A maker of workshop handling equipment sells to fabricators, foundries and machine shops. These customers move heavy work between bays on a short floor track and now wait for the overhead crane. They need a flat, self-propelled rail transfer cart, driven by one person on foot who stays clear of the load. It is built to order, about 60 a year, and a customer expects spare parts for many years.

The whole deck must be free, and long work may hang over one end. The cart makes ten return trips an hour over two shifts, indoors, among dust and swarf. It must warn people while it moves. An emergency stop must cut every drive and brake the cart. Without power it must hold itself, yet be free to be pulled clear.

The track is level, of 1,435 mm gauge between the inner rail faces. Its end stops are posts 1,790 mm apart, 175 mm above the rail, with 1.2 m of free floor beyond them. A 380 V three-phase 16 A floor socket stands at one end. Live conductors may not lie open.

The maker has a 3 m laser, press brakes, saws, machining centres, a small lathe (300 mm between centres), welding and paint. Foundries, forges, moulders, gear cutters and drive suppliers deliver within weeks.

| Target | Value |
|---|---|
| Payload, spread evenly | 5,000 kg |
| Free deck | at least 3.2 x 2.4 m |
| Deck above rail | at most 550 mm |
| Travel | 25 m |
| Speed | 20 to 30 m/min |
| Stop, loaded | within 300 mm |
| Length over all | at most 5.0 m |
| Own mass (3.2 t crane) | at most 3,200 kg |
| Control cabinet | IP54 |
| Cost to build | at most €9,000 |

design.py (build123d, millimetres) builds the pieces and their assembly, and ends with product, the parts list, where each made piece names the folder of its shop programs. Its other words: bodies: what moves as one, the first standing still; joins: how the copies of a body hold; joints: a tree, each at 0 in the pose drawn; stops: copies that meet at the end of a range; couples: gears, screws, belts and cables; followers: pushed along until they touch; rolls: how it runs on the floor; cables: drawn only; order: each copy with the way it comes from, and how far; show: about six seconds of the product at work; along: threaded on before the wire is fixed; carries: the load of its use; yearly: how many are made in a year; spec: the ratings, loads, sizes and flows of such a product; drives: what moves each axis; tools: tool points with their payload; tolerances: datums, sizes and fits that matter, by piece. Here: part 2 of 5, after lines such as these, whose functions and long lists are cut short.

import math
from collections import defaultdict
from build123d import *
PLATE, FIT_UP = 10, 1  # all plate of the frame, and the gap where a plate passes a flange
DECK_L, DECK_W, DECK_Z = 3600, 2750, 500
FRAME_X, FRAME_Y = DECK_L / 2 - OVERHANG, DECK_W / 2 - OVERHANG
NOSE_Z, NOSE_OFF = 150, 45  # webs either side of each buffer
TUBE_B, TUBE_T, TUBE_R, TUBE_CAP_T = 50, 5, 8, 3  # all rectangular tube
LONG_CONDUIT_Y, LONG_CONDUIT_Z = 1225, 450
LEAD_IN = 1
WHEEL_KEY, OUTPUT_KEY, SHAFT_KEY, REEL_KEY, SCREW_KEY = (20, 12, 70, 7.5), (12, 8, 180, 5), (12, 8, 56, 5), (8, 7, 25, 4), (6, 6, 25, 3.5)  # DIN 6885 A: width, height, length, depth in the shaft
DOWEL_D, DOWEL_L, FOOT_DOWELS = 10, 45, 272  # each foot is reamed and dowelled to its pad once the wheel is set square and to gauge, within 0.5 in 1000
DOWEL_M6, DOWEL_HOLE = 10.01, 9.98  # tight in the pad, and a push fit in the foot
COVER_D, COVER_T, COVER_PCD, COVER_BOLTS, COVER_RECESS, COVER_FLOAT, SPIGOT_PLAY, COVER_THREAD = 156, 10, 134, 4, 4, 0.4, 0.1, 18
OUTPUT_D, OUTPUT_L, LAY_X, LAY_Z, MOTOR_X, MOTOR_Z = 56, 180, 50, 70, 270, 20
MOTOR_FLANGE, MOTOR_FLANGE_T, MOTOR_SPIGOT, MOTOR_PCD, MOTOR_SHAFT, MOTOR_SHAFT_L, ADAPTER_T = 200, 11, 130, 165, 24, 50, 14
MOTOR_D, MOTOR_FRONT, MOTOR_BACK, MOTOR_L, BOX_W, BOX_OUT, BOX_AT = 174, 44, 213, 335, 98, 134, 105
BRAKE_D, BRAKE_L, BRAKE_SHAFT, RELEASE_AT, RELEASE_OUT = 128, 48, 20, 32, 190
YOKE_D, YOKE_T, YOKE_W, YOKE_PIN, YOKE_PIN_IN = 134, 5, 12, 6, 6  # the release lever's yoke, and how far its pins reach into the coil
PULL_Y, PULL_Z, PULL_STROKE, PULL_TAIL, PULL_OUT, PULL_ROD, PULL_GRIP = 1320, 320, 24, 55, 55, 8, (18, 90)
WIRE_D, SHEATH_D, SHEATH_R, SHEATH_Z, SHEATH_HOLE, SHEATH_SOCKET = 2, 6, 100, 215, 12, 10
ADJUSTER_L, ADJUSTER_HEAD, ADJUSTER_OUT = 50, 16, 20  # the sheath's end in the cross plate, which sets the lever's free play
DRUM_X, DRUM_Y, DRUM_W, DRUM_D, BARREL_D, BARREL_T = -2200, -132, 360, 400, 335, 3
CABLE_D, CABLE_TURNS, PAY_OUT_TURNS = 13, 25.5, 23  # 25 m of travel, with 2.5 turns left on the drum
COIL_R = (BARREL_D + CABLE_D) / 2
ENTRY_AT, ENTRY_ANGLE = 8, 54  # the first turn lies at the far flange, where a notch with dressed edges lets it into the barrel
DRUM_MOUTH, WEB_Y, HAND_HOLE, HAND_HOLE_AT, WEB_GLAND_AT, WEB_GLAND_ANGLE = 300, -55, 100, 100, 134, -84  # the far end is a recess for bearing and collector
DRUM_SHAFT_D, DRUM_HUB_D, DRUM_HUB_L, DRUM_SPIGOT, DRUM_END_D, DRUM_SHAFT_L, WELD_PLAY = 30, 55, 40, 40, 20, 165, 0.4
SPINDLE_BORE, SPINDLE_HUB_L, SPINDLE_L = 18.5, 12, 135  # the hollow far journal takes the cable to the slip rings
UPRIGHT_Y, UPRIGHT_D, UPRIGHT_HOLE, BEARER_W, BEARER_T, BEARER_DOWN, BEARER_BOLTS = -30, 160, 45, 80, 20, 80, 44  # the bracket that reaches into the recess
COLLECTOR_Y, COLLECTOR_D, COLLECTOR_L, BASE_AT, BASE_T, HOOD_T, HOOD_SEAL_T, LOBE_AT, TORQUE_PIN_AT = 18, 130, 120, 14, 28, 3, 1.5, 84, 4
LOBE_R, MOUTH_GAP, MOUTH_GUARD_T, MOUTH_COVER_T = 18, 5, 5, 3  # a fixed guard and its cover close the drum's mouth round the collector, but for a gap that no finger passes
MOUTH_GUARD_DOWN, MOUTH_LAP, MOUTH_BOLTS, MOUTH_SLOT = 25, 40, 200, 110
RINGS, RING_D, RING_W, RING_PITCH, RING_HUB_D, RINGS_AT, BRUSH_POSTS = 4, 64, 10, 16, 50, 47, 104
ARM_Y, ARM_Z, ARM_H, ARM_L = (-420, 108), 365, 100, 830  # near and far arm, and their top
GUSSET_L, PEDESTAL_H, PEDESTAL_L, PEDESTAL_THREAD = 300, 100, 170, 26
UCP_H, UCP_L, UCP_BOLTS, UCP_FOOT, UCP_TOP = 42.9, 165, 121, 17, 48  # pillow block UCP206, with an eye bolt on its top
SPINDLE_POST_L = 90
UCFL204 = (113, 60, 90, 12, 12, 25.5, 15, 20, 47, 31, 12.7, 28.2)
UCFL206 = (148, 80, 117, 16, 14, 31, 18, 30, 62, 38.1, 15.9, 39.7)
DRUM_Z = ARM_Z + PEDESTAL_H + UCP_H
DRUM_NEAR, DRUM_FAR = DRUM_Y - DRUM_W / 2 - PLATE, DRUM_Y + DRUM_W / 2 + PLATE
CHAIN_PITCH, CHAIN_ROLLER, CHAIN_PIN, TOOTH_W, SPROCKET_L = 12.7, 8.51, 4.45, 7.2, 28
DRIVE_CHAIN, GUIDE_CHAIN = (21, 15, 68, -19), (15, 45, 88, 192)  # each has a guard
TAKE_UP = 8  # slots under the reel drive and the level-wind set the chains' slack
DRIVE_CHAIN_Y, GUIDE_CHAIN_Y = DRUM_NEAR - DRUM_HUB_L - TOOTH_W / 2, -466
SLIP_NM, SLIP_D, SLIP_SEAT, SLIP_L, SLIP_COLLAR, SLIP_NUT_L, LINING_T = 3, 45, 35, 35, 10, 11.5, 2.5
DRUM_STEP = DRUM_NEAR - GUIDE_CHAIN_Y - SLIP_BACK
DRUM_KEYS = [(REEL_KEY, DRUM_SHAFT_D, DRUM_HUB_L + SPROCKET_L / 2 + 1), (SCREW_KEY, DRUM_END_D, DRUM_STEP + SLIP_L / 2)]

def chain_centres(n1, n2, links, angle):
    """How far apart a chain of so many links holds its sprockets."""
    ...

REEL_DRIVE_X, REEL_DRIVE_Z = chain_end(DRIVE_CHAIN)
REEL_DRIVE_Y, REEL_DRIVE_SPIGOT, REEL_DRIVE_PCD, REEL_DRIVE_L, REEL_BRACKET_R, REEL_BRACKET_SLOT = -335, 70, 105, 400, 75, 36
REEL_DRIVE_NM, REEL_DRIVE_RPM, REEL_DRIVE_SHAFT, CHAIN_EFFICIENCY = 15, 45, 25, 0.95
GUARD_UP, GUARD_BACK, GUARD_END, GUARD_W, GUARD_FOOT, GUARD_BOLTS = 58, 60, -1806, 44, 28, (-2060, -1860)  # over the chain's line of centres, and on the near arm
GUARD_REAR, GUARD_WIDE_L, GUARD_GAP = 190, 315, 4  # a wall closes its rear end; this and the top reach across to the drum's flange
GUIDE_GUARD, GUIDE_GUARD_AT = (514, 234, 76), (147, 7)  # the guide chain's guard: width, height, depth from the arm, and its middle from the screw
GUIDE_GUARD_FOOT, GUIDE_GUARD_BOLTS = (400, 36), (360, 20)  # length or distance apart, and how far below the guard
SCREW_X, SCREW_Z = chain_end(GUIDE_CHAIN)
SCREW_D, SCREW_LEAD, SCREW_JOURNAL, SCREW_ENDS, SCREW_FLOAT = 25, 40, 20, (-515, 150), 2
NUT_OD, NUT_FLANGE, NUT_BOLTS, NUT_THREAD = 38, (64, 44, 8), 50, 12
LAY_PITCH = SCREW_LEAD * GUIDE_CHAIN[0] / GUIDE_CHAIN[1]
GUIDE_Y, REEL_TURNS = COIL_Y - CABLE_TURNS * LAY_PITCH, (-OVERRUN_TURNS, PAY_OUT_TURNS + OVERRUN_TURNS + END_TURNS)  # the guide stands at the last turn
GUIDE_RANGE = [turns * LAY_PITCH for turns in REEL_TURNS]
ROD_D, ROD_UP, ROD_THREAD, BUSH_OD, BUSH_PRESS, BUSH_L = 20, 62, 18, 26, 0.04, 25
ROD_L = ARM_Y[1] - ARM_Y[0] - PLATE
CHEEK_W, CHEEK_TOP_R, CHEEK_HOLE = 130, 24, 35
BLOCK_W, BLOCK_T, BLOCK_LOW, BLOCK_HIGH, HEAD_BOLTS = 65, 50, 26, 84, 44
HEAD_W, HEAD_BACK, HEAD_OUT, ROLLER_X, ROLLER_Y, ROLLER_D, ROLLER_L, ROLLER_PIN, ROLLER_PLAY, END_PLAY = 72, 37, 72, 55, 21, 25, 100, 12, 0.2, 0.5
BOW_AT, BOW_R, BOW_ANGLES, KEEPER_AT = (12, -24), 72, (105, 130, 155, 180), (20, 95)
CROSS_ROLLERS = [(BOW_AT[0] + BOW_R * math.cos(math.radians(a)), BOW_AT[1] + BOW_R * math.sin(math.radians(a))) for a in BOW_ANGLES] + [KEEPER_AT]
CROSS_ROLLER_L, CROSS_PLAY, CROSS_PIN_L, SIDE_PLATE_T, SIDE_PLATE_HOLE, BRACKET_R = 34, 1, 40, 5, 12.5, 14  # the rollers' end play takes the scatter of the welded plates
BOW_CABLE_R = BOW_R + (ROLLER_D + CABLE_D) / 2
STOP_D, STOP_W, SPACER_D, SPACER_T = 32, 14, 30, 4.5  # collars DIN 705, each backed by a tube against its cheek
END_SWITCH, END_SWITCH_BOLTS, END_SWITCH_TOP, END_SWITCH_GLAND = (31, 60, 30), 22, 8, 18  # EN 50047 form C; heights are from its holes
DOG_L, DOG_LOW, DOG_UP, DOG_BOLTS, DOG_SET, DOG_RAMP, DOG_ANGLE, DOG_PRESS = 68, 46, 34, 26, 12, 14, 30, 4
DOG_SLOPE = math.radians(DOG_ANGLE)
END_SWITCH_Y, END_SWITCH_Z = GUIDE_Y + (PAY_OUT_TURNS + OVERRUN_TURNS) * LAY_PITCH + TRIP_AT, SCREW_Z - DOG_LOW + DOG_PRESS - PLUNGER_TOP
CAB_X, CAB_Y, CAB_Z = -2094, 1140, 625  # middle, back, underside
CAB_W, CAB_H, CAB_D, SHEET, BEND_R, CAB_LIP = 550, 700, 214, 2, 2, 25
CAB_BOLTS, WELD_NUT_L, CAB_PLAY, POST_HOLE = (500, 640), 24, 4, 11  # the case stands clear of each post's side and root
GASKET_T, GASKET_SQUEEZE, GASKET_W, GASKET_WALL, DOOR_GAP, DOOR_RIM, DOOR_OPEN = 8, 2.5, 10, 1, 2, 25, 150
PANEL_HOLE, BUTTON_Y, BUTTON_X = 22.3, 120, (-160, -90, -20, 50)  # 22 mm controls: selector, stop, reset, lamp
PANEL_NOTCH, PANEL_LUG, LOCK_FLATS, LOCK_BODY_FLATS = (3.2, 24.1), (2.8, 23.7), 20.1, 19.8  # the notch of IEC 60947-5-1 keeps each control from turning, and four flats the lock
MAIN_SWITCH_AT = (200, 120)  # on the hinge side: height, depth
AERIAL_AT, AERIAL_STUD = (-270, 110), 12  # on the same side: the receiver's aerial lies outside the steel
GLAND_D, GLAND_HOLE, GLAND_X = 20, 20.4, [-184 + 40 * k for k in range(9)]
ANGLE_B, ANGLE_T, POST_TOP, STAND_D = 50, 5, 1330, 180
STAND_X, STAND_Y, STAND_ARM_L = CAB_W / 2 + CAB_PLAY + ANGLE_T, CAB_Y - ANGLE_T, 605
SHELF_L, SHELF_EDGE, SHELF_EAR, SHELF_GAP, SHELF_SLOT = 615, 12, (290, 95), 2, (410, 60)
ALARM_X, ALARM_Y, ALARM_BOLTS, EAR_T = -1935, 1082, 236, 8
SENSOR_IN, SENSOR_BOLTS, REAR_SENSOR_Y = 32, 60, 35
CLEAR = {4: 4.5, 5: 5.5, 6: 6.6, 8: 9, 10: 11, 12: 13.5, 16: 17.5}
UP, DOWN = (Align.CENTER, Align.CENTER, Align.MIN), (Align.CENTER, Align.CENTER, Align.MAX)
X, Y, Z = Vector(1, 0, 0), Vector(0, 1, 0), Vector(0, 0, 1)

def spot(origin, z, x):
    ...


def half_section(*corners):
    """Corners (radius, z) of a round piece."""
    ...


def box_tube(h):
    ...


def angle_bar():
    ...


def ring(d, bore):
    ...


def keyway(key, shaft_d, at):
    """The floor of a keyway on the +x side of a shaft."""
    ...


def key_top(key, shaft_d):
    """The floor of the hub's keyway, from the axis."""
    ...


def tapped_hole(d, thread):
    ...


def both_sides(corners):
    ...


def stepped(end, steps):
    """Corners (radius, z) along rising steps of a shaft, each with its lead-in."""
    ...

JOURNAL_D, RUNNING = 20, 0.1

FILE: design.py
def make_reducer_bevel_shaft():
    r = JOURNAL_D / 2
    with BuildPart() as shaft:
        revolve(half_section((0, LAY_X + 38), (11.8, LAY_X + 38), (17, LAY_X + 55), (14, 117.8), (r, 117.8), (r, 142.2), (14, 142.2), (14, 148), (37.9, 148), (37.9, 168), (r, 168), (r, 177), (0, 177)), axis=Axis.Z)
    return shaft.part


def make_reducer_input():
    r, end = JOURNAL_D / 2, MOTOR_X - 6
    with BuildPart() as shaft:
        revolve(half_section((0, 146), (11.9, 146), (11.9, 171.8), (r, 171.8), (r, 208.2), (21, 208.2), (21, end), (MOTOR_SHAFT / 2, end), (MOTOR_SHAFT / 2, MOTOR_X - MOTOR_SHAFT_L - 2), (0, MOTOR_X - MOTOR_SHAFT_L - 2)), axis=Axis.Z)
        with Locations((0, 0, end)):
            Box(MOTOR_SHAFT / 2 + 3.3, 8, MOTOR_SHAFT_L - 4, align=(Align.MIN, Align.CENTER, Align.MAX), mode=Mode.SUBTRACT)
    return shaft.part


def make_motor_housing():
    """The flange's face is z = 0, and the terminal box faces +x."""
    with BuildPart() as housing:
        with BuildSketch(Plane.XY.offset(-MOTOR_FRONT)):
            Circle(MOTOR_D * 0.44)
            with PolarLocations(MOTOR_D * 0.45, 24):
                Rectangle(MOTOR_D * 0.1, 4)
        extrude(amount=MOTOR_FRONT - MOTOR_BACK + 12)
        with Locations((0, 0, -MOTOR_FRONT), (0, 0, 14 - MOTOR_BACK)):  # end shields
            Cylinder(MOTOR_D * 0.48, 14, align=DOWN)
        Cylinder(MOTOR_SPIGOT / 2, MOTOR_FRONT, align=DOWN)
        Cylinder(MOTOR_FLANGE / 2, MOTOR_FLANGE_T, align=DOWN)
        Cylinder(MOTOR_SPIGOT / 2, 3.5, align=UP)
        with PolarLocations(MOTOR_PCD / 2, 4, 45):
            Hole(6, MOTOR_FLANGE_T)
        with Locations((BOX_OUT, 0, -BOX_AT)):
            Box(BOX_OUT - MOTOR_D * 0.4, BOX_W, BOX_W, align=(Align.MAX, Align.CENTER, Align.CENTER))
            Box(8, BOX_W + 4, BOX_W + 4, align=(Align.MAX, Align.CENTER, Align.CENTER))
        with Locations(spot((BOX_OUT - 26, -BOX_W / 2, -BOX_AT), -Y, X), spot((BOX_OUT - 26, 0, -BOX_AT - BOX_W / 2), -Z, X)):  # glands
            Cylinder(12, 16, align=UP)
        Hole((MOTOR_SHAFT + RUNNING) / 2)
        with Locations((0, 0, -(MOTOR_FRONT + MOTOR_BACK) / 2)):  # the stator's bore
            Cylinder(42.5, 132, mode=Mode.SUBTRACT)
    return housing.part


def make_motor_rotor():
    r, middle, tail = MOTOR_SHAFT / 2, -(MOTOR_FRONT + MOTOR_BACK) / 2, 14 - MOTOR_L
    with BuildPart() as rotor:
        revolve(half_section((0, MOTOR_SHAFT_L), (r - 1, MOTOR_SHAFT_L), (r, MOTOR_SHAFT_L - 1), (r, middle + 65.8), (16, middle + 65.8), (16, middle + 60), (42.2, middle + 60), (42.2, middle - 60), (16, middle - 60),
                             (16, middle - 65.8), (r, middle - 65.8), (r, -MOTOR_BACK), (BRAKE_SHAFT / 2, -MOTOR_BACK), (BRAKE_SHAFT / 2, tail), (0, tail)), axis=Axis.Z)
        with Locations((r + 3, 0, MOTOR_SHAFT_L / 2 + 2)):  # key
            Box(7, 8, 40, align=(Align.MAX, Align.CENTER, Align.CENTER))
        with Locations((0, 0, tail)):  # fan
            Cylinder(18, 26, align=UP)
            with PolarLocations(42, 7):
                Box(56, 3, 26, align=UP)
    return rotor.part


def make_motor_cowl():
    with BuildPart() as cowl:
        with Locations((0, 0, -MOTOR_L)):
            Cylinder(MOTOR_D / 2, MOTOR_L - MOTOR_BACK + 10, align=UP)
        fillet(cowl.edges().group_by(Axis.Z)[0], 9)
        with Locations((0, 0, 3 - MOTOR_L)):
            Cylinder(MOTOR_D * 0.48, MOTOR_L, align=UP, mode=Mode.SUBTRACT)
        with BuildSketch(Plane.XY.offset(-MOTOR_L)):  # air grille
            with PolarLocations(46, 12):
                SlotOverall(46, 8)
        extrude(amount=4, mode=Mode.SUBTRACT)
        with Locations(spot((MOTOR_D / 2, 0, -MOTOR_BACK - 32), X, Y)):  # for the brake's lead
            Hole(5, 10)
        with Locations((-MOTOR_D / 2, 0, -MOTOR_BACK - RELEASE_AT)):  # for its release lever
            Box(20, 14, 36, mode=Mode.SUBTRACT)
    return cowl.part


def make_brake_coil():
    """Coil body and armature, on three sleeves; z = 0 lies on the motor's end shield."""
    with BuildPart() as body:
        extrude(Plane.XY.offset(9.2) * ring(BRAKE_D, 35), amount=BRAKE_L - 9.2)
        with PolarLocations(56, 3, 60):
            Cylinder(5, BRAKE_L + 6, align=UP)
        with Locations(*[spot((0, side * BRAKE_D / 2, RELEASE_AT), side * Y, X) for side in (1, -1)]):
            Hole((YOKE_PIN + RUNNING) / 2, YOKE_PIN_IN + RUNNING)
    return body.part


def make_brake_release_lever():
    """A yoke on two pins; the wire's nipple lies behind its eye. The bolts by which it lifts the armature are left inside the brake"""
    r = YOKE_D / 2
    with BuildPart() as lever:
        with BuildSketch(Plane.XY.offset(RELEASE_AT)):
            add(ring(YOKE_D + 2 * YOKE_T, YOKE_D))
            split(bisect_by=Plane.YZ.offset(YOKE_W / 2), keep=Keep.BOTTOM)
        extrude(amount=YOKE_W / 2, both=True)
        with Locations(*[spot((0, side * (BRAKE_D / 2 - YOKE_PIN_IN), RELEASE_AT), side * Y, X) for side in (1, -1)]):
            Cylinder(YOKE_PIN / 2, YOKE_PIN_IN + r - BRAKE_D / 2 + YOKE_T / 2, align=UP)
        with Locations(spot((-r - YOKE_T / 2, 0, RELEASE_AT), -X, Y)):
            Cylinder(5, RELEASE_OUT - r - YOKE_T / 2, align=UP)
        with Locations((-RELEASE_OUT, 0, RELEASE_AT)):
            Cylinder(10, YOKE_W)
            Cylinder(4, YOKE_W + 2, align=UP)
            Cylinder(WIRE_D, YOKE_W, align=DOWN, mode=Mode.SUBTRACT)
    return lever.part


PULL_COLLAR, PULL_FLOOR = (11, 5), SHEATH_SOCKET + 3 - PULL_TAIL


def make_release_pull():
    """Screws into the skirt; the sheath sits in its tail, and the handle's collar has its stroke inside."""
    bore, room, top = (PULL_ROD + RUNNING) / 2, (PULL_COLLAR[0] + 1) / 2, PULL_FLOOR + PULL_COLLAR[1] + PULL_STROKE
    inside = [(bore, 15), (bore, top), (room, top), (room, PULL_FLOOR), (WIRE_D, PULL_FLOOR), (WIRE_D, SHEATH_SOCKET - PULL_TAIL), ((SHEATH_D + RUNNING) / 2, SHEATH_SOCKET - PULL_TAIL), ((SHEATH_D + RUNNING) / 2, -PULL_TAIL)]
    with BuildPart() as body:
        with BuildSketch():
            RegularPolygon(12, 6, major_radius=False)
            Circle(bore, mode=Mode.SUBTRACT)
        extrude(amount=7)
        revolve(half_section(*inside, (8, -PULL_TAIL), (8, -PLATE - 2), (GLAND_D / 2, -PLATE), (GLAND_D / 2, 0), (8, 0), (8, 15)), axis=Axis.Z)
    return body.part


def make_release_handle():
    with BuildPart() as handle:
        with Locations(spot((0, 0, PULL_OUT), X, Y)):
            Cylinder(PULL_GRIP[0] / 2, PULL_GRIP[1])
        fillet(handle.edges().filter_by(GeomType.CIRCLE), 5)
        with Locations((0, 0, PULL_FLOOR)):
            Cylinder(PULL_ROD / 2, PULL_OUT - PULL_FLOOR, align=UP)
            Cylinder(PULL_COLLAR[0] / 2, PULL_COLLAR[1], align=UP)
    return handle.part


def make_cable_adjuster():
    with BuildPart() as screw:
        revolve(shank(8, ADJUSTER_L), axis=Axis.Z)
        with BuildSketch():
            RegularPolygon(5, 6, major_radius=False)
        extrude(amount=ADJUSTER_HEAD)
        with Locations((0, 0, ADJUSTER_HEAD)):
            CounterBoreHole(WIRE_D, (SHEATH_D + RUNNING) / 2, SHEATH_SOCKET)
    return screw.part


def make_brake_disc():
    with BuildPart() as disc:
        revolve(half_section((BRAKE_SHAFT / 2, 0.1), (50, 0.1), (50, 9.1), (17, 9.1), (17, 20), (BRAKE_SHAFT / 2, 20)), axis=Axis.Z)
    return disc.part


# ---------------------------------------------------------------- Cable reel

ARM_TIE_L = ARM_Y[1] - ARM_Y[0] - TUBE_B
SPINDLE_POST_H = DRUM_Z - BEARER_DOWN - BEARER_T - ARM_Z
PEDESTAL_HOLES = [(PEDESTAL_H / 2, 0, side * UCP_BOLTS / 2) for side in (1, -1)]
SPINDLE_POST_HOLES = [(side * BEARER_BOLTS / 2, 0, SPINDLE_POST_H) for side in (1, -1)]
GUARD_HOLES = [(ARM_H / 2, 0, -FRAME_X - x) for x in GUARD_BOLTS]
GUIDE_GUARD_HOLES = [(side * GUIDE_GUARD_BOLTS[0] / 2, -GUIDE_GUARD[1] / 2 - GUIDE_GUARD_BOLTS[1]) for side in (1, -1)]
GUIDE_GUARD_TAPS = [(SCREW_Z + GUIDE_GUARD_AT[1] + v - ARM_Z + ARM_H / 2, -TUBE_B / 2, -FRAME_X - SCREW_X - GUIDE_GUARD_AT[0] - u) for u, v in GUIDE_GUARD_HOLES]
TIE_START = ARM_Y[0] + TUBE_B / 2
TIE_HOLES = [(-ARM_H / 2, 0, REAR_SENSOR_Y + side * SENSOR_BOLTS / 2 - TIE_START) for side in (1, -1)]
END_SWITCH_HOLES = [(END_SWITCH_Z - ARM_Z + ARM_H / 2, TUBE_B / 2, END_SWITCH_Y + side * END_SWITCH_BOLTS / 2 - TIE_START) for side in (1, -1)]


def tube_arm(length, tapped=()):
    with BuildPart() as arm:
        extrude(box_tube(ARM_H), amount=length)
        for at in tapped:
            with Locations(spot(at, X * at[0], Y)):
                Hole(6 / 2, TUBE_T)
    return arm.part


def make_reel_arm():
    return tube_arm(ARM_L)


def make_near_reel_arm():
    with BuildPart() as arm:
        add(tube_arm(ARM_L, GUARD_HOLES))
        with Locations(*[spot(at, -Y, X) for at in GUIDE_GUARD_TAPS]):
            Hole(6 / 2, TUBE_T)
    return arm.part


def make_arm_cap():
    with BuildPart() as cap:
        with BuildSketch():
            RectangleRounded(ARM_H - TUBE_T, TUBE_B - TUBE_T, TUBE_R - TUBE_T / 2)
        extrude(amount=TUBE_CAP_T)
    return cap.part


def make_arm_tie():
    with BuildPart() as tie:
        add(tube_arm(ARM_TIE_L, TIE_HOLES))
        with Locations(*[spot(at, Y, X) for at in END_SWITCH_HOLES]):
            Hole(4 / 2, TUBE_T)
    return tie.part


def make_arm_gusset():
    deep = ARM_Z - ARM_H - NOSE_Z
    with BuildPart() as plate:
        with BuildSketch():
            Polygon((0, 0), (-GUSSET_L, 0), (-GUSSET_L, -2 * PLATE), (-2 * PLATE, -deep), (0, -deep), align=None)
        extrude(amount=PLATE)
    return plate.part


def make_drum_pedestal():
    with BuildPart() as block:
        Box(PEDESTAL_H, TUBE_B, PEDESTAL_L)
        with Locations(*[spot(at, X, Y) for at in PEDESTAL_HOLES]):
            add(tapped_hole(12, PEDESTAL_THREAD), mode=Mode.SUBTRACT)
    return block.part


def make_spindle_post():
    with BuildPart() as block:
        Box(SPINDLE_POST_L, TUBE_B, SPINDLE_POST_H, align=UP)
        with Locations(*SPINDLE_POST_HOLES):
            add(tapped_hole(12, PEDESTAL_THREAD), mode=Mode.SUBTRACT)
    return block.part


def make_reel_drive_bracket():
    back, r = -FRAME_X - REEL_DRIVE_X, REEL_BRACKET_R
    with BuildPart() as plate:
        with BuildSketch():
            with BuildLine():
                Polyline((0, -r), (back, -2 * r), (back, r), (0, r))
                ThreePointArc((0, r), (-r, 0), (0, -r))
            make_face()
            SlotCenterToCenter(TAKE_UP, REEL_DRIVE_SPIGOT + WELD_PLAY, mode=Mode.SUBTRACT)
            Rectangle(REEL_BRACKET_SLOT, r, align=(Align.CENTER, Align.MIN), mode=Mode.SUBTRACT)  # the drive is lowered in
            with PolarLocations(REEL_DRIVE_PCD / 2, 4, 45, rotate=False):
                SlotCenterToCenter(TAKE_UP, CLEAR[8], mode=Mode.SUBTRACT)
        extrude(amount=PLATE)
    return plate.part


def make_drum_barrel():
    with BuildPart() as barrel:
        extrude(ring(BARREL_D, BARREL_D - 2 * BARREL_T), amount=DRUM_W)
        with BuildSketch(Plane.XZ.rotated((0, 0, 90 - ENTRY_ANGLE / 2))):
            with Locations((BARREL_D / 2, 0)):
                Rectangle(4 * BARREL_T, 4 * ENTRY_AT)
        revolve(axis=Axis.Z, revolution_arc=ENTRY_ANGLE, mode=Mode.SUBTRACT)
    return barrel.part


def make_drive_flange():
    with BuildPart() as disc:
        extrude(ring(DRUM_D, DRUM_SPIGOT + WELD_PLAY), amount=PLATE)
    return disc.part


def make_open_flange():
    with BuildPart() as disc:
        extrude(ring(DRUM_D, DRUM_MOUTH), amount=PLATE)
    return disc.part


DRUM_BEARING_HOLES = [(side * UCFL206[2] / 2, 0) for side in (1, -1)]
BEARER_L = ARM_Y[1] + TUBE_B / 2 - UPRIGHT_Y + 2 * PLATE
BEARER_HOLES = [(side * BEARER_BOLTS / 2, 0, TUBE_B / 2) for side in (1, -1)]
TORQUE_PIN_HOLE = (0, 0, ARM_Y[1] + TUBE_B / 2 - COLLECTOR_Y - TORQUE_PIN_AT)


def make_drum_web():
    """Closes the recess and carries the spindle. The cable comes through its gland, and a hand leads it round into the spindle."""
    with BuildPart() as disc:
        with BuildSketch():
            add(ring(BARREL_D - 2 * BARREL_T - WELD_PLAY, DRUM_SPIGOT + WELD_PLAY))
            with Locations((0, HAND_HOLE_AT)):
                Circle(HAND_HOLE / 2, mode=Mode.SUBTRACT)
        extrude(amount=PLATE)
        with Locations((WEB_GLAND_AT, 0)):
            Hole(GLAND_D / 2)
    return disc.part


def make_bearing_upright():
    r, half = UPRIGHT_D / 2, BEARER_W / 2 - PLATE
    with BuildPart() as plate:
        with BuildSketch():
            Circle(r)
            Polygon(*both_sides([(half, -BEARER_DOWN), (r * math.cos(math.radians(45)), -r * math.sin(math.radians(45)))]), align=None)
            Circle(UPRIGHT_HOLE / 2, mode=Mode.SUBTRACT)
        extrude(amount=PLATE)
        with Locations(*DRUM_BEARING_HOLES):
            Hole(12 / 2)
    return plate.part


def make_bearing_bearer():
    """From its outer end, which lies on the spindle post."""
    with BuildPart() as bar:
        Box(BEARER_W, BEARER_T, BEARER_L, align=UP)
        with Locations(*[spot(at, Y, X) for at in BEARER_HOLES]):
            Hole(CLEAR[12] / 2)
        with Locations(spot(TORQUE_PIN_HOLE, Y, X)):
            Hole(DOWEL_HOLE / 2)
    return bar.part


MOUTH_HOLES = [(side * MOUTH_BOLTS / 2, -MOUTH_GUARD_DOWN - MOUTH_LAP / 2) for side in (1, -1)]


def mouth_ring():
    return ring(DRUM_MOUTH - 2 * MOUTH_GAP, COLLECTOR_D + 2 * MOUTH_GAP)


def make_mouth_guard():
    """The lower part, welded round the bearer."""
    with BuildPart() as plate:
        with BuildSketch():
            add(mouth_ring())
            with Locations((0, -MOUTH_GUARD_DOWN)):
                Rectangle(DRUM_MOUTH, DRUM_MOUTH, align=(Align.CENTER, Align.MAX), mode=Mode.INTERSECT)
            with Locations((0, -BEARER_DOWN - BEARER_T / 2)):
                Rectangle(BEARER_W + WELD_PLAY, BEARER_T + WELD_PLAY, mode=Mode.SUBTRACT)
        extrude(amount=MOUTH_GUARD_T)
        with Locations(*MOUTH_HOLES):
            Hole(6 / 2)
    return plate.part


def make_mouth_cover():
    """Comes off over the collector's hood and cable, for the set screws and the hand hole."""
    with BuildPart() as plate:
        with BuildSketch():
            add(mouth_ring())
            with Locations((0, -MOUTH_GUARD_DOWN - MOUTH_LAP)):
                Rectangle(DRUM_MOUTH, DRUM_MOUTH, align=(Align.CENTER, Align.MIN), mode=Mode.INTERSECT)
            Rectangle(MOUTH_SLOT, DRUM_MOUTH, align=(Align.CENTER, Align.MAX), mode=Mode.SUBTRACT)
            with Locations((LOBE_AT / 2, 0)):
                SlotCenterToCenter(LOBE_AT, 2 * (LOBE_R + MOUTH_GAP), mode=Mode.SUBTRACT)
            with Locations(*MOUTH_HOLES):
                Circle(CLEAR[6] / 2, mode=Mode.SUBTRACT)
        extrude(amount=MOUTH_COVER_T)
    return plate.part


DRUM_SHAFT_STEPS = [(DRUM_END_D, DRUM_STEP), (DRUM_SHAFT_D, DRUM_HUB_L), (DRUM_HUB_D, 0)]
DRUM_SPIGOT_STEPS = [(DRUM_SPIGOT, 0)]


def make_drum_shaft():
    with BuildPart() as shaft:
        revolve(half_section((0, DRUM_SHAFT_L), *stepped(DRUM_SHAFT_L, DRUM_SHAFT_STEPS), *stepped(-PLATE, DRUM_SPIGOT_STEPS)[::-1], (0, -PLATE)), axis=Axis.Z)
        for size, d, at in DRUM_KEYS:
            extrude(keyway(size, d, at), amount=size[1], mode=Mode.SUBTRACT)
    return shaft.part


SPINDLE_STEPS, GLAND_THREAD = [(DRUM_SHAFT_D, SPINDLE_HUB_L), (DRUM_HUB_D, 0)], 12


def make_spindle():
    bore = [(SPINDLE_BORE / 2, -PLATE), (SPINDLE_BORE / 2, SPINDLE_L - GLAND_THREAD), (GLAND_D / 2, SPINDLE_L - GLAND_THREAD), (GLAND_D / 2, SPINDLE_L)]
    with BuildPart() as tube:
        revolve(half_section(*stepped(SPINDLE_L, SPINDLE_STEPS), *stepped(-PLATE, DRUM_SPIGOT_STEPS)[::-1], *bore), axis=Axis.Z)
    return tube.part


def make_wound_cable():
    with BuildPart() as coil:
        with BuildLine():
            turns = Helix(LAY_PITCH, CABLE_TURNS * LAY_PITCH, COIL_R)
        with BuildSketch(Plane(turns @ 0, z_dir=turns % 0)):
            Circle(CABLE_D / 2)
        sweep(is_frenet=True)
    return coil.part


def make_supply_plug():
    with BuildPart() as plug:
        revolve(half_section((0, 0), (16, 0), (18, 28), (27, 40), (30, 92), (25, 92), (25, 130), (22, 130), (22, 96), (0, 96)), axis=Axis.Z)
        with Locations((0, 0, 96)):
            with PolarLocations(13, 4):
                Cylinder(2.5, 30, align=UP)
    return plug.part


RING_PLACES = [RINGS_AT + k * RING_PITCH for k in range(RINGS)]
HUB_SHOULDER, RING_HUB_SCREW, RING_HUB_L, BASE_TOP, HOOD_THREAD = 3, 6, COLLECTOR_L - 2 * HOOD_T, BASE_AT + BASE_T, 12
BRUSH_HOLES = [(0, side * BRUSH_POSTS / 2) for side in (1, -1)]


def make_slip_ring_hub():
    """A shoulder on each side locates the base's bearing."""
    with BuildPart() as hub:
        extrude(ring(RING_HUB_D, DRUM_SHAFT_D), amount=RING_HUB_L)
        for face, way in ((BASE_AT - RUNNING, -1), (BASE_TOP + RUNNING, 1)):
            extrude(Plane.XY.offset(face) * ring(RING_HUB_D + 2 * HUB_SHOULDER, RING_HUB_D), amount=way * HUB_SHOULDER)
        with Locations(spot((0, 0, RING_HUB_SCREW), Y, X)):
            Cylinder(6 / 2, RING_HUB_D, align=UP, mode=Mode.SUBTRACT)
    return hub.part


def make_collector_base():
    """With the lobe that takes the fixed cable, and a fork that the torque pin keeps from turning. Its sealed bearing is a plain bore"""
    r = COLLECTOR_D / 2
    with BuildPart() as base:
        with BuildSketch(Plane.XY.offset(BASE_AT)):
            Circle(r)
            with Locations((LOBE_AT - LOBE_R, 0)):
                SlotCenterToCenter(2 * LOBE_R, 2 * LOBE_R)
            Circle((RING_HUB_D + RUNNING) / 2, mode=Mode.SUBTRACT)
        extrude(amount=BASE_T)
        with Locations((0, 2 - r, BASE_AT)):
            with GridLocations(DOWEL_D + 8 + RUNNING, 0, 2, 1):
                Box(8, 12, BASE_AT + 2, align=(Align.CENTER, Align.MIN, Align.MAX))
        with Locations((LOBE_AT, 0, BASE_TOP)):
            Hole(GLAND_D / 2, GLAND_THREAD)
    return base.part


def make_collector_seal():
    with BuildPart() as seal:
        extrude(ring(COLLECTOR_D, COLLECTOR_D - 4 * HOOD_T), amount=HOOD_SEAL_T)
    return seal.part


def make_collector_hood():
    r, rim = COLLECTOR_D / 2, BASE_TOP + 0.8 * HOOD_SEAL_T
    with BuildPart() as hood:
        with BuildSketch(Plane.XZ) as section:
            Polygon((r - HOOD_T, rim), (r, rim), (r, COLLECTOR_L), (0, COLLECTOR_L), (0, COLLECTOR_L - HOOD_T), (r - HOOD_T, COLLECTOR_L - HOOD_T), align=None)
            fillet(section.vertices().sort_by_distance((r, COLLECTOR_L))[0], HOOD_T)
        revolve(axis=Axis.Z)
        with Locations(*BRUSH_HOLES):
            Hole(CLEAR[5] / 2)
    return hood.part


def make_slip_ring():
    with BuildPart() as band:
        extrude(ring(RING_D, RING_HUB_D), amount=RING_W)
    return band.part


def make_brush_carrier():
    """Two posts with their sprung holders; the hood screws onto their tips."""
    tip = COLLECTOR_L - HOOD_T
    with BuildPart() as carrier:
        extrude(Plane.XY.offset(BASE_TOP) * ring(BRUSH_POSTS + 12, RING_D + 16), amount=3)
        with Locations(*[(*at, BASE_TOP) for at in BRUSH_HOLES]):
            Cylinder(6, tip - BASE_TOP, align=UP)
        with Locations(*[(0, side * (RING_D / 2 + 14), z) for z in RING_PLACES for side in (1, -1)]):
            Box(16, 12, RING_W, align=UP)
        with Locations(*[(*at, tip) for at in BRUSH_HOLES]):
            Hole(5 / 2, HOOD_THREAD)
    return carrier.part


def make_carbon_brush():
    with BuildPart() as brush:
        with Locations((0, RING_D / 2 + 8, RING_W / 2)):
            Box(12, 12, RING_W - 2, align=(Align.CENTER, Align.MAX, Align.CENTER))
        Cylinder(RING_D / 2, RING_W, align=UP, mode=Mode.SUBTRACT)
    return brush.part


EYE_BOLT_L, EYE_BOLT_TAP = 13, 15


def make_eye_bolt():
    with BuildPart() as eye:
        revolve(shank(8, EYE_BOLT_L), axis=Axis.Z)
        Cone(10, 7, 6, align=UP)
        with Locations(spot((0, 0, 18), X, Y)):
            Torus(14, 4)
    return eye.part


def make_pillow_block():
    """About the shaft's axis; the foot is at -y."""
    hub = 41
    with BuildPart() as housing:
        with BuildSketch(Plane.XZ.offset(UCP_H)):
            RectangleRounded(UCP_L, 48, 14)
            with GridLocations(UCP_BOLTS, 0, 2, 1):
                SlotOverall(21, 17, mode=Mode.SUBTRACT)
        extrude(amount=-UCP_FOOT)
        with BuildSketch():
            Circle(hub)
            Polygon(*both_sides([(1.1 * hub, UCP_FOOT - UCP_H), (hub, 0)]), align=None)
        extrude(amount=15, both=True)
        with Locations(spot((0, UCP_TOP, 0), Y, X)):
            Cylinder(11, 12, align=DOWN)
            Hole(8 / 2, EYE_BOLT_TAP)
        with Locations(Rot(0, 0, 45) * spot((0, hub - 2, 0), Y, X)):  # grease nipple
            Cylinder(3.5, 7, align=UP)
            Cylinder(2.2, 14, align=UP)
        Sphere(UCFL206[8] / 2 + 0.05, mode=Mode.SUBTRACT)
    return housing.part


def make_oval_housing(unit):
    long, wide, bolts, hole, flange, hub, middle, _, seat = unit[:9]
    ear = (long - bolts) / 2
    lean = math.asin((wide / 2 - ear) / (bolts / 2))
    with BuildPart() as housing:
        with BuildSketch():
            Circle(wide / 2)
            with GridLocations(bolts, 0, 2, 1):
                Circle(ear)
            side = [(wide / 2 * math.sin(lean), wide / 2 * math.cos(lean)), (bolts / 2 + ear * math.sin(lean), ear * math.cos(lean))]
            Polygon(*both_sides([(u, -v) for u, v in side] + side[::-1]), align=None)
            with GridLocations(bolts, 0, 2, 1):
                Circle(hole / 2, mode=Mode.SUBTRACT)
        extrude(amount=flange)
        with Locations((0, 0, flange)):
            Cone(wide / 2 - 2, 0.46 * wide, hub - flange, align=UP)
        with Locations((0, 0, middle)):
            Sphere(seat / 2 + 0.05, mode=Mode.SUBTRACT)
    return housing.part


def make_insert_outer_ring(unit):
    seat, rim = unit[8], unit[11]
    with BuildPart() as outer:
        Sphere(seat / 2)
        Cylinder(seat, 0.32 * seat, mode=Mode.INTERSECT)
        Cylinder(rim / 2 + 0.05, seat, mode=Mode.SUBTRACT)
    return outer.part


def grub_at(unit):
    return unit[9] - unit[10] - 4


def make_insert_inner_ring(unit):
    bore, _, long, short, rim = unit[7:]
    with BuildPart() as inner:
        extrude(Plane.XY.offset(-short) * ring(rim, bore), amount=long)
        chamfer(inner.edges().filter_by(GeomType.CIRCLE), 0.6)
        with Locations(spot((0, 0, grub_at(unit)), Y, X)):
            Cylinder(6 / 2, rim, align=UP, mode=Mode.SUBTRACT)
    return inner.part


def pitch_radius(teeth):
    return CHAIN_PITCH / 2 / math.sin(math.pi / teeth)


def chain_pins(chain):
    """The pins of a chain, from the top of the drum's sprocket at the origin; the other sprocket lies along +x."""
    n1, n2, links, _ = chain
    c, r1, r2 = chain_centres(*chain), pitch_radius(n1), pitch_radius(n2)
    a = math.asin((r1 - r2) / c)
    run, wrap, pins = c * math.cos(a) / CHAIN_PITCH, n2 * (0.5 - a / math.pi), []
    for s in range(links):
        if s < run:
            pins.append(Vector(r1 * math.sin(a), r1 * math.cos(a)) + Vector(math.cos(a), -math.sin(a)) * s * CHAIN_PITCH)
        elif s < run + wrap:
            pins.append(Vector(c, 0) + Vector(0, r2).rotate(Axis.Z, -math.degrees(a) - (s - run) * 360 / n2))
        elif s < 2 * run + wrap:
            pins.append(Vector(c + r2 * math.sin(a), -r2 * math.cos(a)) - Vector(math.cos(a), math.sin(a)) * (s - run - wrap) * CHAIN_PITCH)
        else:
            pins.append(Vector(0, -r1).rotate(Axis.Z, math.degrees(a) - (s - 2 * run - wrap) * 360 / n1))
    return pins


def tooth_phase(chain, end):
    """The angle at which a roller lies in the sprocket at that end of the chain."""
    centre = Vector(end * chain_centres(*chain), 0)
    pin = max(chain_pins(chain), key=lambda p: p.X if end else -p.X) - centre
    return math.degrees(math.atan2(pin.Y, pin.X)) + chain[3]


def chain_link(inside, outside, high, pin_d, pin_l):
    with BuildPart() as link:
        with BuildSketch(Plane.XY.offset(inside), Plane.XY.offset(-outside)):
            SlotCenterToCenter(CHAIN_PITCH, high)
        extrude(amount=outside - inside)
        with GridLocations(CHAIN_PITCH, 0, 2, 1):
            Cylinder(pin_d / 2, pin_l)
    return link.part


def make_chain(chain):
    with BuildPart() as inner:
        add(chain_link(3.9, 5.65, 11.8, CHAIN_ROLLER, 7.8))
        with GridLocations(CHAIN_PITCH, 0, 2, 1):
            Hole(CHAIN_PIN / 2)
    links, pins = (inner.part.solid(), chain_link(5.7, 7.25, 11, CHAIN_PIN, 17).solid()), chain_pins(chain)
    middles = [Location((p + q) / 2, (0, 0, math.degrees(math.atan2(q.Y - p.Y, q.X - p.X)))) for p, q in zip(pins, pins[1:] + pins[:1])]
    return Part(Compound([links[k % 2].moved(at) for k, at in enumerate(middles)]).wrapped)

# Sprockets: chain, end of it, bore, hub, key
DRUM_SPROCKET, DRIVE_SPROCKET = (DRIVE_CHAIN, 0, DRUM_SHAFT_D, 50, REEL_KEY), (DRIVE_CHAIN, 1, REEL_DRIVE_SHAFT, 45, REEL_KEY)
GUIDE_SPROCKET = (GUIDE_CHAIN, 1, SCREW_JOURNAL, 44, SCREW_KEY)


def sprocket_teeth(chain, end):
    teeth, seat = chain[end], 0.52 * CHAIN_ROLLER
    r, half = pitch_radius(teeth), math.radians(62 - 45 / teeth)
    with BuildSketch() as gap:
        with BuildLine():
            edge = (r - seat * math.cos(half), seat * math.sin(half))
            tip = (edge[0] + 7 * math.sin(half), edge[1] + 5.6 * math.cos(half))
            ThreePointArc(edge, (r - seat, 0), (edge[0], -edge[1]))
            Polyline((edge[0], -edge[1]), (tip[0], -tip[1]), tip, edge)
        make_face()
    with BuildSketch(Plane.XY.offset(-TOOTH_W / 2)) as outline:
        Circle(r + 2.2)
        with PolarLocations(0, teeth, tooth_phase(chain, end)):
            add(gap.sketch, mode=Mode.SUBTRACT)
    return outline.sketch


def make_sprocket(chain, end, bore, hub, key):
    with BuildPart() as sprocket:
        extrude(sprocket_teeth(chain, end), amount=TOOTH_W, dir=Z)
        Cylinder(hub / 2, SPROCKET_L - TOOTH_W / 2, align=UP)
        Hole(bore / 2)
        Box(key_top(key, bore), key[0], 2 * SPROCKET_L, align=(Align.MIN, Align.CENTER, Align.CENTER), mode=Mode.SUBTRACT)
        with Locations(spot((0, 0, SPROCKET_L / 2), Y, X)):
            Cylinder(6 / 2, hub, align=UP, mode=Mode.SUBTRACT)
    return sprocket.part


def make_guide_pinion():
    with BuildPart() as sprocket:
        extrude(sprocket_teeth(GUIDE_CHAIN, 0), amount=TOOTH_W, dir=Z)
        Hole((SLIP_SEAT + RUNNING) / 2)
    return sprocket.part


def make_slip_hub():
    """From the shaft's shoulder; the pinion lies between two linings on its sleeve."""
    r = DRUM_END_D / 2
    with BuildPart() as hub:
        revolve(half_section((r + LEAD_IN / 2, 0), (SLIP_D / 2, 0), (SLIP_D / 2, SLIP_COLLAR), (SLIP_SEAT / 2, SLIP_COLLAR), (SLIP_SEAT / 2, SLIP_L), (r, SLIP_L), (r, LEAD_IN / 2)), axis=Axis.Z)
        Box(key_top(SCREW_KEY, DRUM_END_D), SCREW_KEY[0], SLIP_L, align=(Align.MIN, Align.CENTER, Align.MIN), mode=Mode.SUBTRACT)
        with Locations(spot((0, 0, SLIP_COLLAR / 2), Y, X)):
            Cylinder(6 / 2, SLIP_D, align=UP, mode=Mode.SUBTRACT)
    return hub.part


def make_slip_lining():
    with BuildPart() as lining:
        extrude(ring(SLIP_D, SLIP_SEAT + RUNNING), amount=LINING_T)
    return lining.part


def make_slip_hub_nut():
    # with its pressure ring and disc spring as they are set
    r, seat = SLIP_D / 2, SLIP_SEAT / 2
    with BuildPart() as nut:
        revolve(half_section((seat, 0), (r, 0), (r, 2), (r - 1, 2), (r - 1, 3.2), (seat + 1, 4.5), (seat, 4.5)), axis=Axis.Z)
        with BuildSketch(Plane.XY.offset(4.5)):
            RegularPolygon(20.5, 6, major_radius=False)
            Circle(seat, mode=Mode.SUBTRACT)
        extrude(amount=SLIP_NUT_L - 4.5)
    return nut.part


REEL_BOX_ANGLE, REEL_BOX_R, REEL_BOX_AT = 165, 86, 310
REEL_SHOULDER = REEL_DRIVE_Y - DRIVE_CHAIN_Y - TOOTH_W / 2
KEY_IN = SPROCKET_L / 2 + 1


def make_reel_drive_case():
    """From the flange at z = 0: planetary reducer, finned hysteresis coupling, motor."""
    with BuildPart() as case:
        revolve(half_section((16.05, 8), (REEL_DRIVE_SPIGOT / 2, 8), (REEL_DRIVE_SPIGOT / 2, 0), (64, 0), (64, -22), (56, -22), (56, -120), (62, -120), (62, -220), (66, -220), (66, -350),
                             (69, -350), (69, 8 - REEL_DRIVE_L), (61, -REEL_DRIVE_L), (0, -REEL_DRIVE_L), (0, -60), (16.05, -60)), axis=Axis.Z)
        with Locations(*[(0, 0, -128 - 14 * k) for k in range(7)]):
            Cylinder(75, 4)
        with Locations(Rot(0, 0, REEL_BOX_ANGLE) * Pos(REEL_BOX_R - 4, 0, -REEL_BOX_AT)):
            Box(40, 64, 64)
        with PolarLocations(REEL_DRIVE_PCD / 2, 4, 45):
            Cylinder(8 / 2, COVER_THREAD, align=DOWN, mode=Mode.SUBTRACT)
    return case.part


def make_reel_drive_shaft():
    with BuildPart() as shaft:
        revolve(half_section((0, -59.8), (16, -59.8), *stepped(REEL_SHOULDER + SPROCKET_L, [(REEL_DRIVE_SHAFT, REEL_SHOULDER), (32, 0)])[::-1], (0, REEL_SHOULDER + SPROCKET_L)), axis=Axis.Z)
        extrude(keyway(REEL_KEY, REEL_DRIVE_SHAFT, REEL_SHOULDER + KEY_IN), amount=REEL_KEY[1], mode=Mode.SUBTRACT)
    return shaft.part


GUARD_TOP = Location((0, DRUM_Z - ARM_Z), (0, 0, DRIVE_CHAIN[3])) * Pos(-GUARD_BACK, GUARD_UP)  # the rear end of its top; x runs down the chain
GUARD_L = (GUARD_END - DRUM_X - GUARD_TOP.position.X) / math.cos(math.radians(DRIVE_CHAIN[3]))
GUARD_FOOT_X = (PEDESTAL_L / 2 + PLATE, GUARD_END - DRUM_X - 2 * PLATE)
GUARD_FOOT_HOLES = [x - DRUM_X for x in GUARD_BOLTS]
GUARD_Y = ARM_Y[0] + GUARD_FOOT - SHEET
GUARD_WIDE, GUARD_CORNER = DRUM_NEAR - GUARD_GAP - GUARD_Y, BEND_R + SHEET + 1  # top and rear wall end this far from their corner


def guard_skirt():
    """The guard's upright face between its three folds, from the arm's top under the drum's axis. It drops over the drum's shaft."""
    fold, axis = BEND_R + SHEET, DRUM_Z - ARM_Z
    back, front, heel, toe = ((GUARD_TOP * Pos(u, v)).position for u, v in ((fold, -fold), (GUARD_L, -fold), (fold, -GUARD_REAR), (PLATE, -GUARD_REAR)))
    with BuildSketch() as skirt:
        Polygon((heel.X, heel.Y), (toe.X, toe.Y), (GUARD_FOOT_X[0] - 2 * PLATE, toe.Y), (GUARD_FOOT_X[0], fold), (GUARD_FOOT_X[1], fold), (front.X, front.Y), (back.X, back.Y), align=None)
        with Locations((0, axis - GUARD_UP)):
            SlotCenterToCenter(2 * GUARD_UP, DRUM_SHAFT_D + PLATE, rotation=90, mode=Mode.SUBTRACT)
    return skirt.sketch


def make_chain_guard():
    """Its skirt's outer face is z = 0; top and rear wall fold in round the chain, and the foot out onto the arm."""
    stub = 3 * SHEET
    with BuildPart() as guard:
        extrude(guard_skirt(), amount=-SHEET)
        for wide, long in ((GUARD_W, GUARD_L), (GUARD_WIDE, GUARD_WIDE_L)):
            extrude(GUARD_TOP * folded(Plane.YZ.offset(GUARD_CORNER), (0, -wide), (0, 0), (-stub, 0)), amount=long - GUARD_CORNER, dir=GUARD_TOP.x_axis.direction)
        extrude(GUARD_TOP * folded(Plane.XZ.offset(GUARD_REAR), (stub, 0), (0, 0), (0, -GUARD_WIDE)), amount=GUARD_REAR - GUARD_CORNER, dir=GUARD_TOP.y_axis.direction)
        extrude(folded(Plane.YZ.offset(GUARD_FOOT_X[0]), (0, GUARD_FOOT + PLATE), (0, -SHEET), (stub, -SHEET)), amount=GUARD_FOOT_X[1] - GUARD_FOOT_X[0], dir=X)
        with Locations(*[spot((x, SHEET, GUARD_FOOT - SHEET), Y, X) for x in GUARD_FOOT_HOLES]):
            Hole(CLEAR[6] / 2, SHEET)
    return guard.part


def make_guide_chain_back():
    """From the screw's axis. The drum's shaft drops into its slot; its other openings lie behind the guide sprocket."""
    wide, high, _ = GUIDE_GUARD
    with BuildPart() as plate:
        with BuildSketch():
            with Locations((GUIDE_GUARD_AT[0], GUIDE_GUARD_AT[1] + PLATE / 2)):
                Rectangle(wide, high - PLATE)
            SlotOverall(UCFL204[0] + 2 * TAKE_UP, UCFL204[1] + TAKE_UP, mode=Mode.SUBTRACT)
            with Locations((0, ROD_UP)):
                SlotCenterToCenter(TAKE_UP, 24, mode=Mode.SUBTRACT)
            with Locations((DRUM_X - SCREW_X, DRUM_Z - SCREW_Z + GUARD_UP)):
                SlotCenterToCenter(2 * GUARD_UP, DRUM_SHAFT_D + PLATE, rotation=90, mode=Mode.SUBTRACT)
        extrude(amount=SHEET)
    return plate.part


def make_guide_chain_guard():
    """Its outer face is z = 0; four walls fold in round the chain, and the foot lies on the arm."""
    wide, high, deep = GUIDE_GUARD
    fold, heel = BEND_R + SHEET, SHEET - high / 2
    with BuildPart() as guard:
        for plane, half, length in ((Plane.XZ, wide / 2, high), (Plane.YZ, high / 2, wide)):
            extrude(folded(plane, (half, fold - deep), (half, 0), (-half, 0), (-half, fold - deep)), amount=length / 2 - GUARD_CORNER, both=True)
        extrude(folded(Plane.YZ.offset(-GUIDE_GUARD_FOOT[0] / 2), (-high / 2 - GUIDE_GUARD_FOOT[1], -deep), (heel, -deep), (heel, 3 * SHEET - deep)), amount=GUIDE_GUARD_FOOT[0], dir=X)
        with Locations(*[(*at, SHEET - deep) for at in GUIDE_GUARD_HOLES]):
            Hole(CLEAR[6] / 2, SHEET)
    return guard.part


def make_guide_cheek():
    foot, top = ARM_Z - SCREW_Z, ROD_UP + CHEEK_TOP_R
    with BuildPart() as plate:
        with BuildSketch() as outline:
            Polygon(*both_sides([(CHEEK_W / 2, foot), (CHEEK_W / 2, CHEEK_TOP_R), (CHEEK_TOP_R, top)]), align=None)
            fillet(outline.vertices().filter_by_position(Axis.Y, 0, top), CHEEK_TOP_R)
            Circle(CHEEK_HOLE / 2, mode=Mode.SUBTRACT)
            with GridLocations(UCFL204[2], 0, 2, 1):
                SlotCenterToCenter(TAKE_UP, CLEAR[10], mode=Mode.SUBTRACT)
            with Locations((0, ROD_UP)):
                SlotCenterToCenter(TAKE_UP, CLEAR[8], mode=Mode.SUBTRACT)
        extrude(amount=PLATE)
    return plate.part


SCREW_KEY_AT = -GUIDE_CHAIN_Y - TOOTH_W / 2 + KEY_IN


def make_lead_screw():
    # right-handed; its shoulders meet the bearings' inner rings, and the thread is left plain
    ring_at = PLATE / 2 + UCFL204[6] - UCFL204[10]
    near, far = -ARM_Y[0] + ring_at - SCREW_FLOAT, -ARM_Y[1] - ring_at
    with BuildPart() as screw:
        revolve(half_section((0, -SCREW_ENDS[0]), *stepped(-SCREW_ENDS[0], [(SCREW_JOURNAL, near), (SCREW_D, 0)])[:-1], *stepped(-SCREW_ENDS[1], [(SCREW_JOURNAL, far), (SCREW_D, 0)])[-2::-1], (0, -SCREW_ENDS[1])), axis=Axis.Z)
        extrude(keyway(SCREW_KEY, SCREW_JOURNAL, SCREW_KEY_AT), amount=SCREW_KEY[1], mode=Mode.SUBTRACT)
    return screw.part


NUT_HOLES = [(side * NUT_BOLTS / 2, 0, -BLOCK_T / 2) for side in (1, -1)]


def make_lead_nut():
    with BuildPart() as nut:
        Cylinder(NUT_OD / 2, BLOCK_T)
        chamfer(nut.edges().group_by(Axis.Z)[-1], LEAD_IN)
        with BuildSketch(Plane.XY.offset(-BLOCK_T / 2)):
            RectangleRounded(*NUT_FLANGE)
        extrude(amount=-NUT_FLANGE[2])
        Hole((SCREW_D + RUNNING) / 2)
        with Locations(*NUT_HOLES):
            Hole(CLEAR[6] / 2)
    return nut.part


def make_guide_rod():
    with BuildPart() as rod:
        Cylinder(ROD_D / 2, ROD_L, align=UP)
        with Locations((0, 0, ROD_L), Rot(180, 0, 0)):
            add(tapped_hole(8, ROD_THREAD), mode=Mode.SUBTRACT)
    return rod.part


HEAD_HOLES = [(side * HEAD_BOLTS / 2, BLOCK_HIGH, 0) for side in (1, -1)]
DOG_HOLES = [(BLOCK_W / 2, DOG_UP, side * DOG_BOLTS / 2) for side in (1, -1)]


def make_guide_block():
    with BuildPart() as block:
        with BuildSketch():
            with Locations((0, -BLOCK_LOW)):
                Rectangle(BLOCK_W, BLOCK_LOW + BLOCK_HIGH, align=(Align.CENTER, Align.MIN))
            Circle(NUT_OD / 2, mode=Mode.SUBTRACT)
            with Locations((0, ROD_UP)):
                Circle(BUSH_OD / 2, mode=Mode.SUBTRACT)
        extrude(amount=BLOCK_T / 2, both=True)
        chamfer(block.edges().filter_by(GeomType.CIRCLE), LEAD_IN / 2)
        with Locations(*[spot(at, Y, X) for at in HEAD_HOLES], *[spot(at, X, Y) for at in DOG_HOLES]):
            add(tapped_hole(8, COVER_THREAD), mode=Mode.SUBTRACT)
        with Locations(*[spot(at, -Z, X) for at in NUT_HOLES]):
            add(tapped_hole(6, NUT_THREAD), mode=Mode.SUBTRACT)
    return block.part


def make_trip_dog():
    """From the screw's height; its ramp leads as the cable pays out."""
    half, top = DOG_L / 2, DOG_UP + CLEAR[8] / 2 + PLATE
    with BuildPart() as plate:
        with BuildSketch() as outline:
            Polygon((-half, -DOG_LOW), (half - DOG_RAMP, -DOG_LOW), (half, DOG_RAMP * math.tan(DOG_SLOPE) - DOG_LOW), (half, top), (-half, top), align=None)
            fillet(outline.vertices().group_by(Axis.Y)[-1], PLATE / 2)
            with Locations((0, DOG_UP)):
                SlotCenterToCenter(DOG_BOLTS + DOG_SET, CLEAR[8], mode=Mode.SUBTRACT)
        extrude(amount=PLATE)
    return plate.part


def make_guide_bush():
    with BuildPart() as bush:
        extrude(ring(BUSH_OD + BUSH_PRESS, ROD_D + 0.06), amount=BUSH_L)
        chamfer(bush.edges().filter_by(GeomType.CIRCLE), 0.5)
    return bush.part


ROLLER_HOLES = [(ROLLER_X, side * ROLLER_Y) for side in (1, -1)]


def make_guide_head():
    with BuildPart() as plate:
        with BuildSketch():
            with Locations((-HEAD_BACK, 0)):
                RectangleRounded(HEAD_BACK + HEAD_OUT, HEAD_W, PLATE, align=(Align.MIN, Align.CENTER))
            with GridLocations(HEAD_BOLTS, 0, 2, 1):
                Circle(CLEAR[8] / 2, mode=Mode.SUBTRACT)
        extrude(amount=PLATE)
        with Locations(*ROLLER_HOLES):
            Hole(10 / 2)
    return plate.part


def bow_outline():
    """Stands on the head and hangs down behind it; its rim keeps the cable on the rollers."""
    front, top, low = KEEPER_AT[0] + BRACKET_R, KEEPER_AT[1] + BRACKET_R, BOW_AT[1] - 2 * PLATE
    with BuildSketch() as outline:
        with Locations(BOW_AT):
            Circle(BOW_CABLE_R + CABLE_D / 2)
        Polygon((front, 0), (front, top), (-top, top), (-top, low), (-HEAD_BACK - FIT_UP, low), (-HEAD_BACK - FIT_UP, 0), align=None, mode=Mode.INTERSECT)
        with Locations((KEEPER_AT[0], 0)):
            Rectangle(2 * BRACKET_R, top, align=(Align.CENTER, Align.MIN))
        fillet(outline.vertices().filter_by_position(Axis.Y, 1, top) + outline.vertices().group_by(Axis.Y)[0], PLATE)
    return outline.sketch


def bow_plate(thick, hole):
    with BuildPart() as plate:
        extrude(bow_outline(), amount=thick, dir=Z)
        with Locations(*CROSS_ROLLERS):
            Hole(hole / 2)
    return plate.part


def make_guide_bracket():
    return bow_plate(PLATE, 10)


def make_guide_side_plate():
    return bow_plate(SIDE_PLATE_T, SIDE_PLATE_HOLE)


def roller_body(long):
    with BuildPart() as roller:
        extrude(ring(ROLLER_D, ROLLER_PIN + ROLLER_PLAY), amount=long)
        chamfer(roller.edges().filter_by(GeomType.CIRCLE).group_by(SortBy.RADIUS)[-1], LEAD_IN)
    return roller.part


def make_guide_roller():
    return roller_body(ROLLER_L - END_PLAY)


def make_cross_roller():
    return roller_body(CROSS_ROLLER_L - CROSS_PLAY)


def make_shoulder_screw(long):
    r = ROLLER_PIN / 2
    with BuildPart() as pin:
        revolve(half_section((0, -16), (4, -16), (5, -15), (5, 0), (r, 0), (r, long), (9, long), (9, long + 8), (8, long + 9), (0, long + 9)), axis=Axis.Z)
        with BuildSketch(Plane.XY.offset(long + 9)):
            RegularPolygon(3, 6, major_radius=False)
        extrude(amount=-5, mode=Mode.SUBTRACT)
    return pin.part


SPACER_L = [side * (y - side * PLATE / 2 - GUIDE_Y - end) - BLOCK_T / 2 - STOP_W for side, y, end in zip((-1, 1), ARM_Y, GUIDE_RANGE)]


def spacer(length):
    with BuildPart() as tube:
        extrude(ring(SPACER_D, SPACER_D - 2 * SPACER_T), amount=length)
    return tube.part


def make_near_spacer():
    return spacer(SPACER_L[0])


def make_far_spacer():
    return spacer(SPACER_L[1])


def make_collar(d, bore, wide):
    with BuildPart() as collar:
        extrude(ring(d, bore), amount=wide / 2, both=True)
        with Locations(spot((0, 0, 0), Y, X)):
            Cylinder(6 / 2, d, align=UP, mode=Mode.SUBTRACT)
    return collar.part


# ---------------------------------------------------------------- Cabinet: x across it, y up, z out from its back

POST_L, LEG_L, END_RAIL_L, BACK_RAIL_L = POST_TOP - DECK_Z, CAB_Z - ANGLE_T - DECK_Z, STAND_D - ANGLE_B, 2 * (STAND_X - ANGLE_B)
POST_HOLES = [(STAND_X - CAB_BOLTS[0] / 2, CAB_Z + CAB_H / 2 + side * CAB_BOLTS[1] / 2 - DECK_Z) for side in (1, -1)]
INNER_POST_HOLES, OUTER_POST_HOLES = [(0, u, z) for u, z in POST_HOLES], [(u, 0, z) for u, z in POST_HOLES]


def angle_length(length, holes=(), into=None):
    with BuildPart() as bar:
        extrude(angle_bar(), amount=length)
        for at in holes:
            with Locations(spot(at, -into, Z)):
                Hole(POST_HOLE / 2, ANGLE_T)
    return bar.part


def make_inner_post():
    return angle_length(POST_L, INNER_POST_HOLES, X)


def make_outer_post():
    return angle_length(POST_L, OUTER_POST_HOLES, Y)


def make_stand_leg():
    return angle_length(LEG_L)


def make_stand_end_rail():
    return angle_length(END_RAIL_L)


def make_stand_back_rail():
    return angle_length(BACK_RAIL_L)


def make_stand_arm():
    return tube_arm(STAND_ARM_L)


SHELF_X = -DECK_L / 2 - SHELF_GAP
SHELF_HOLES = [(ALARM_X - SHELF_X + side * ALARM_BOLTS / 2, ALARM_Y - STAND_Y) for side in (1, -1)]


def make_shelf():
    near, ear = -SHELF_EDGE, -SHELF_EDGE - SHELF_EAR[1]
    with BuildPart() as plate:
        with BuildSketch() as outline:
            Polygon((0, ear), (0, STAND_D + SHELF_EDGE), (-SHELF_L, STAND_D + SHELF_EDGE), (-SHELF_L, near), (-SHELF_EAR[0], near), (-SHELF_EAR[0], ear), align=None)
            fillet(outline.vertices(), PLATE)
            with Locations((CAB_X - (GLAND_X[0] + GLAND_X[-1]) / 2 - SHELF_X, LONG_CONDUIT_Y - STAND_Y)):
                SlotOverall(*SHELF_SLOT, mode=Mode.SUBTRACT)
        extrude(amount=PLATE)
        with Locations(*SHELF_HOLES):
            Hole(6 / 2)
    return plate.part


def folded(plane, *corners):
    """The section of a folded sheet, from the corners of its outer face; every fold turns left."""
    points = [Vector(*c) for c in corners]
    left = [Z.cross((q - p).normalized()) * SHEET for p, q in zip(points, points[1:])]
    inner = [p + shift for p, shift in zip(points, [left[0], *(a + b for a, b in zip(left, left[1:])), left[-1]])]
    with BuildSketch() as sketch:
        Polygon(*[(p.X, p.Y) for p in points + inner[::-1]], align=None)
        for side, radius in ((inner, BEND_R), (points, BEND_R + SHEET)):
            fillet([sketch.vertices().sort_by_distance(p)[0] for p in side[1:-1]], radius)
    return plane * sketch.sketch


def control_hole():
    """With its notch at the top."""
    with BuildSketch() as hole:
        Circle(PANEL_HOLE / 2)
        Rectangle(PANEL_NOTCH[0], PANEL_NOTCH[1] - PANEL_HOLE / 2, align=(Align.CENTER, Align.MIN))
    return hole.sketch


def flatted(d, flats):
    with BuildSketch() as outline:
        Circle(d / 2)
        Rectangle(flats, flats, mode=Mode.INTERSECT)
    return outline.sketch


def side_openings():
    """In the hinge side, seen from within: x out from the back, y up."""
    with BuildSketch() as openings:
        with Locations(MAIN_SWITCH_AT[::-1]):
            add(control_hole())
        with Locations(AERIAL_AT[::-1]):
            Circle((AERIAL_STUD + WELD_PLAY) / 2)
    return openings.sketch


def make_cabinet_shell():
    w = CAB_W / 2
    with BuildPart() as shell:
        extrude(folded(Plane.XZ, (CAB_LIP - w, CAB_D), (-w, CAB_D), (-w, 0), (w, 0), (w, CAB_D), (w - CAB_LIP, CAB_D)), amount=CAB_H / 2, both=True)
        with GridLocations(*CAB_BOLTS, 2, 2):
            Cylinder(CLEAR[8] / 2, SHEET, align=UP, mode=Mode.SUBTRACT)
        extrude(spot((w, 0, 0), -X, Z) * side_openings(), amount=SHEET, dir=-X, mode=Mode.SUBTRACT)
    return shell.part


CAP_W, CAP_D, CAP_LIP_W, CAP_RELIEF = CAB_W - 2 * SHEET, CAB_D - 2 * SHEET, CAB_W - 2 * CAB_LIP, (2, 4)
GLAND_OUT = LONG_CONDUIT_Y - CAB_Y


def cap_base():
    """A cap's flat part, from its back edge; the lip folds up between two reliefs."""
    with BuildSketch() as base:
        RectangleRounded(CAP_W, CAP_D, BEND_R, align=(Align.CENTER, Align.MIN))
        with Locations((0, CAP_D)):
            Rectangle(CAP_LIP_W, 2 * BEND_R, mode=Mode.SUBTRACT)
            with GridLocations(CAP_LIP_W + CAP_RELIEF[0], 0, 2, 1):
                Rectangle(CAP_RELIEF[0], 2 * CAP_RELIEF[1], mode=Mode.SUBTRACT)
    return base.sketch


def make_cabinet_roof():
    front = CAP_D + SHEET
    with BuildPart() as cap:
        extrude(cap_base(), amount=SHEET)
        extrude(folded(Plane.YZ, (CAP_D / 2, 0), (front, 0), (front, CAB_LIP)), amount=CAP_LIP_W / 2, both=True)
    return cap.part


FLOOR_HOLES = [(-x, GLAND_OUT - SHEET) for x in GLAND_X]


def make_cabinet_floor():
    with BuildPart() as cap:
        add(make_cabinet_roof())
        with Locations(*FLOOR_HOLES):
            Hole(GLAND_HOLE / 2)
    return cap.part


DOOR_W, DOOR_H = CAB_W + 2 * (DOOR_GAP + SHEET), CAB_H + 2 * (DOOR_GAP + SHEET)
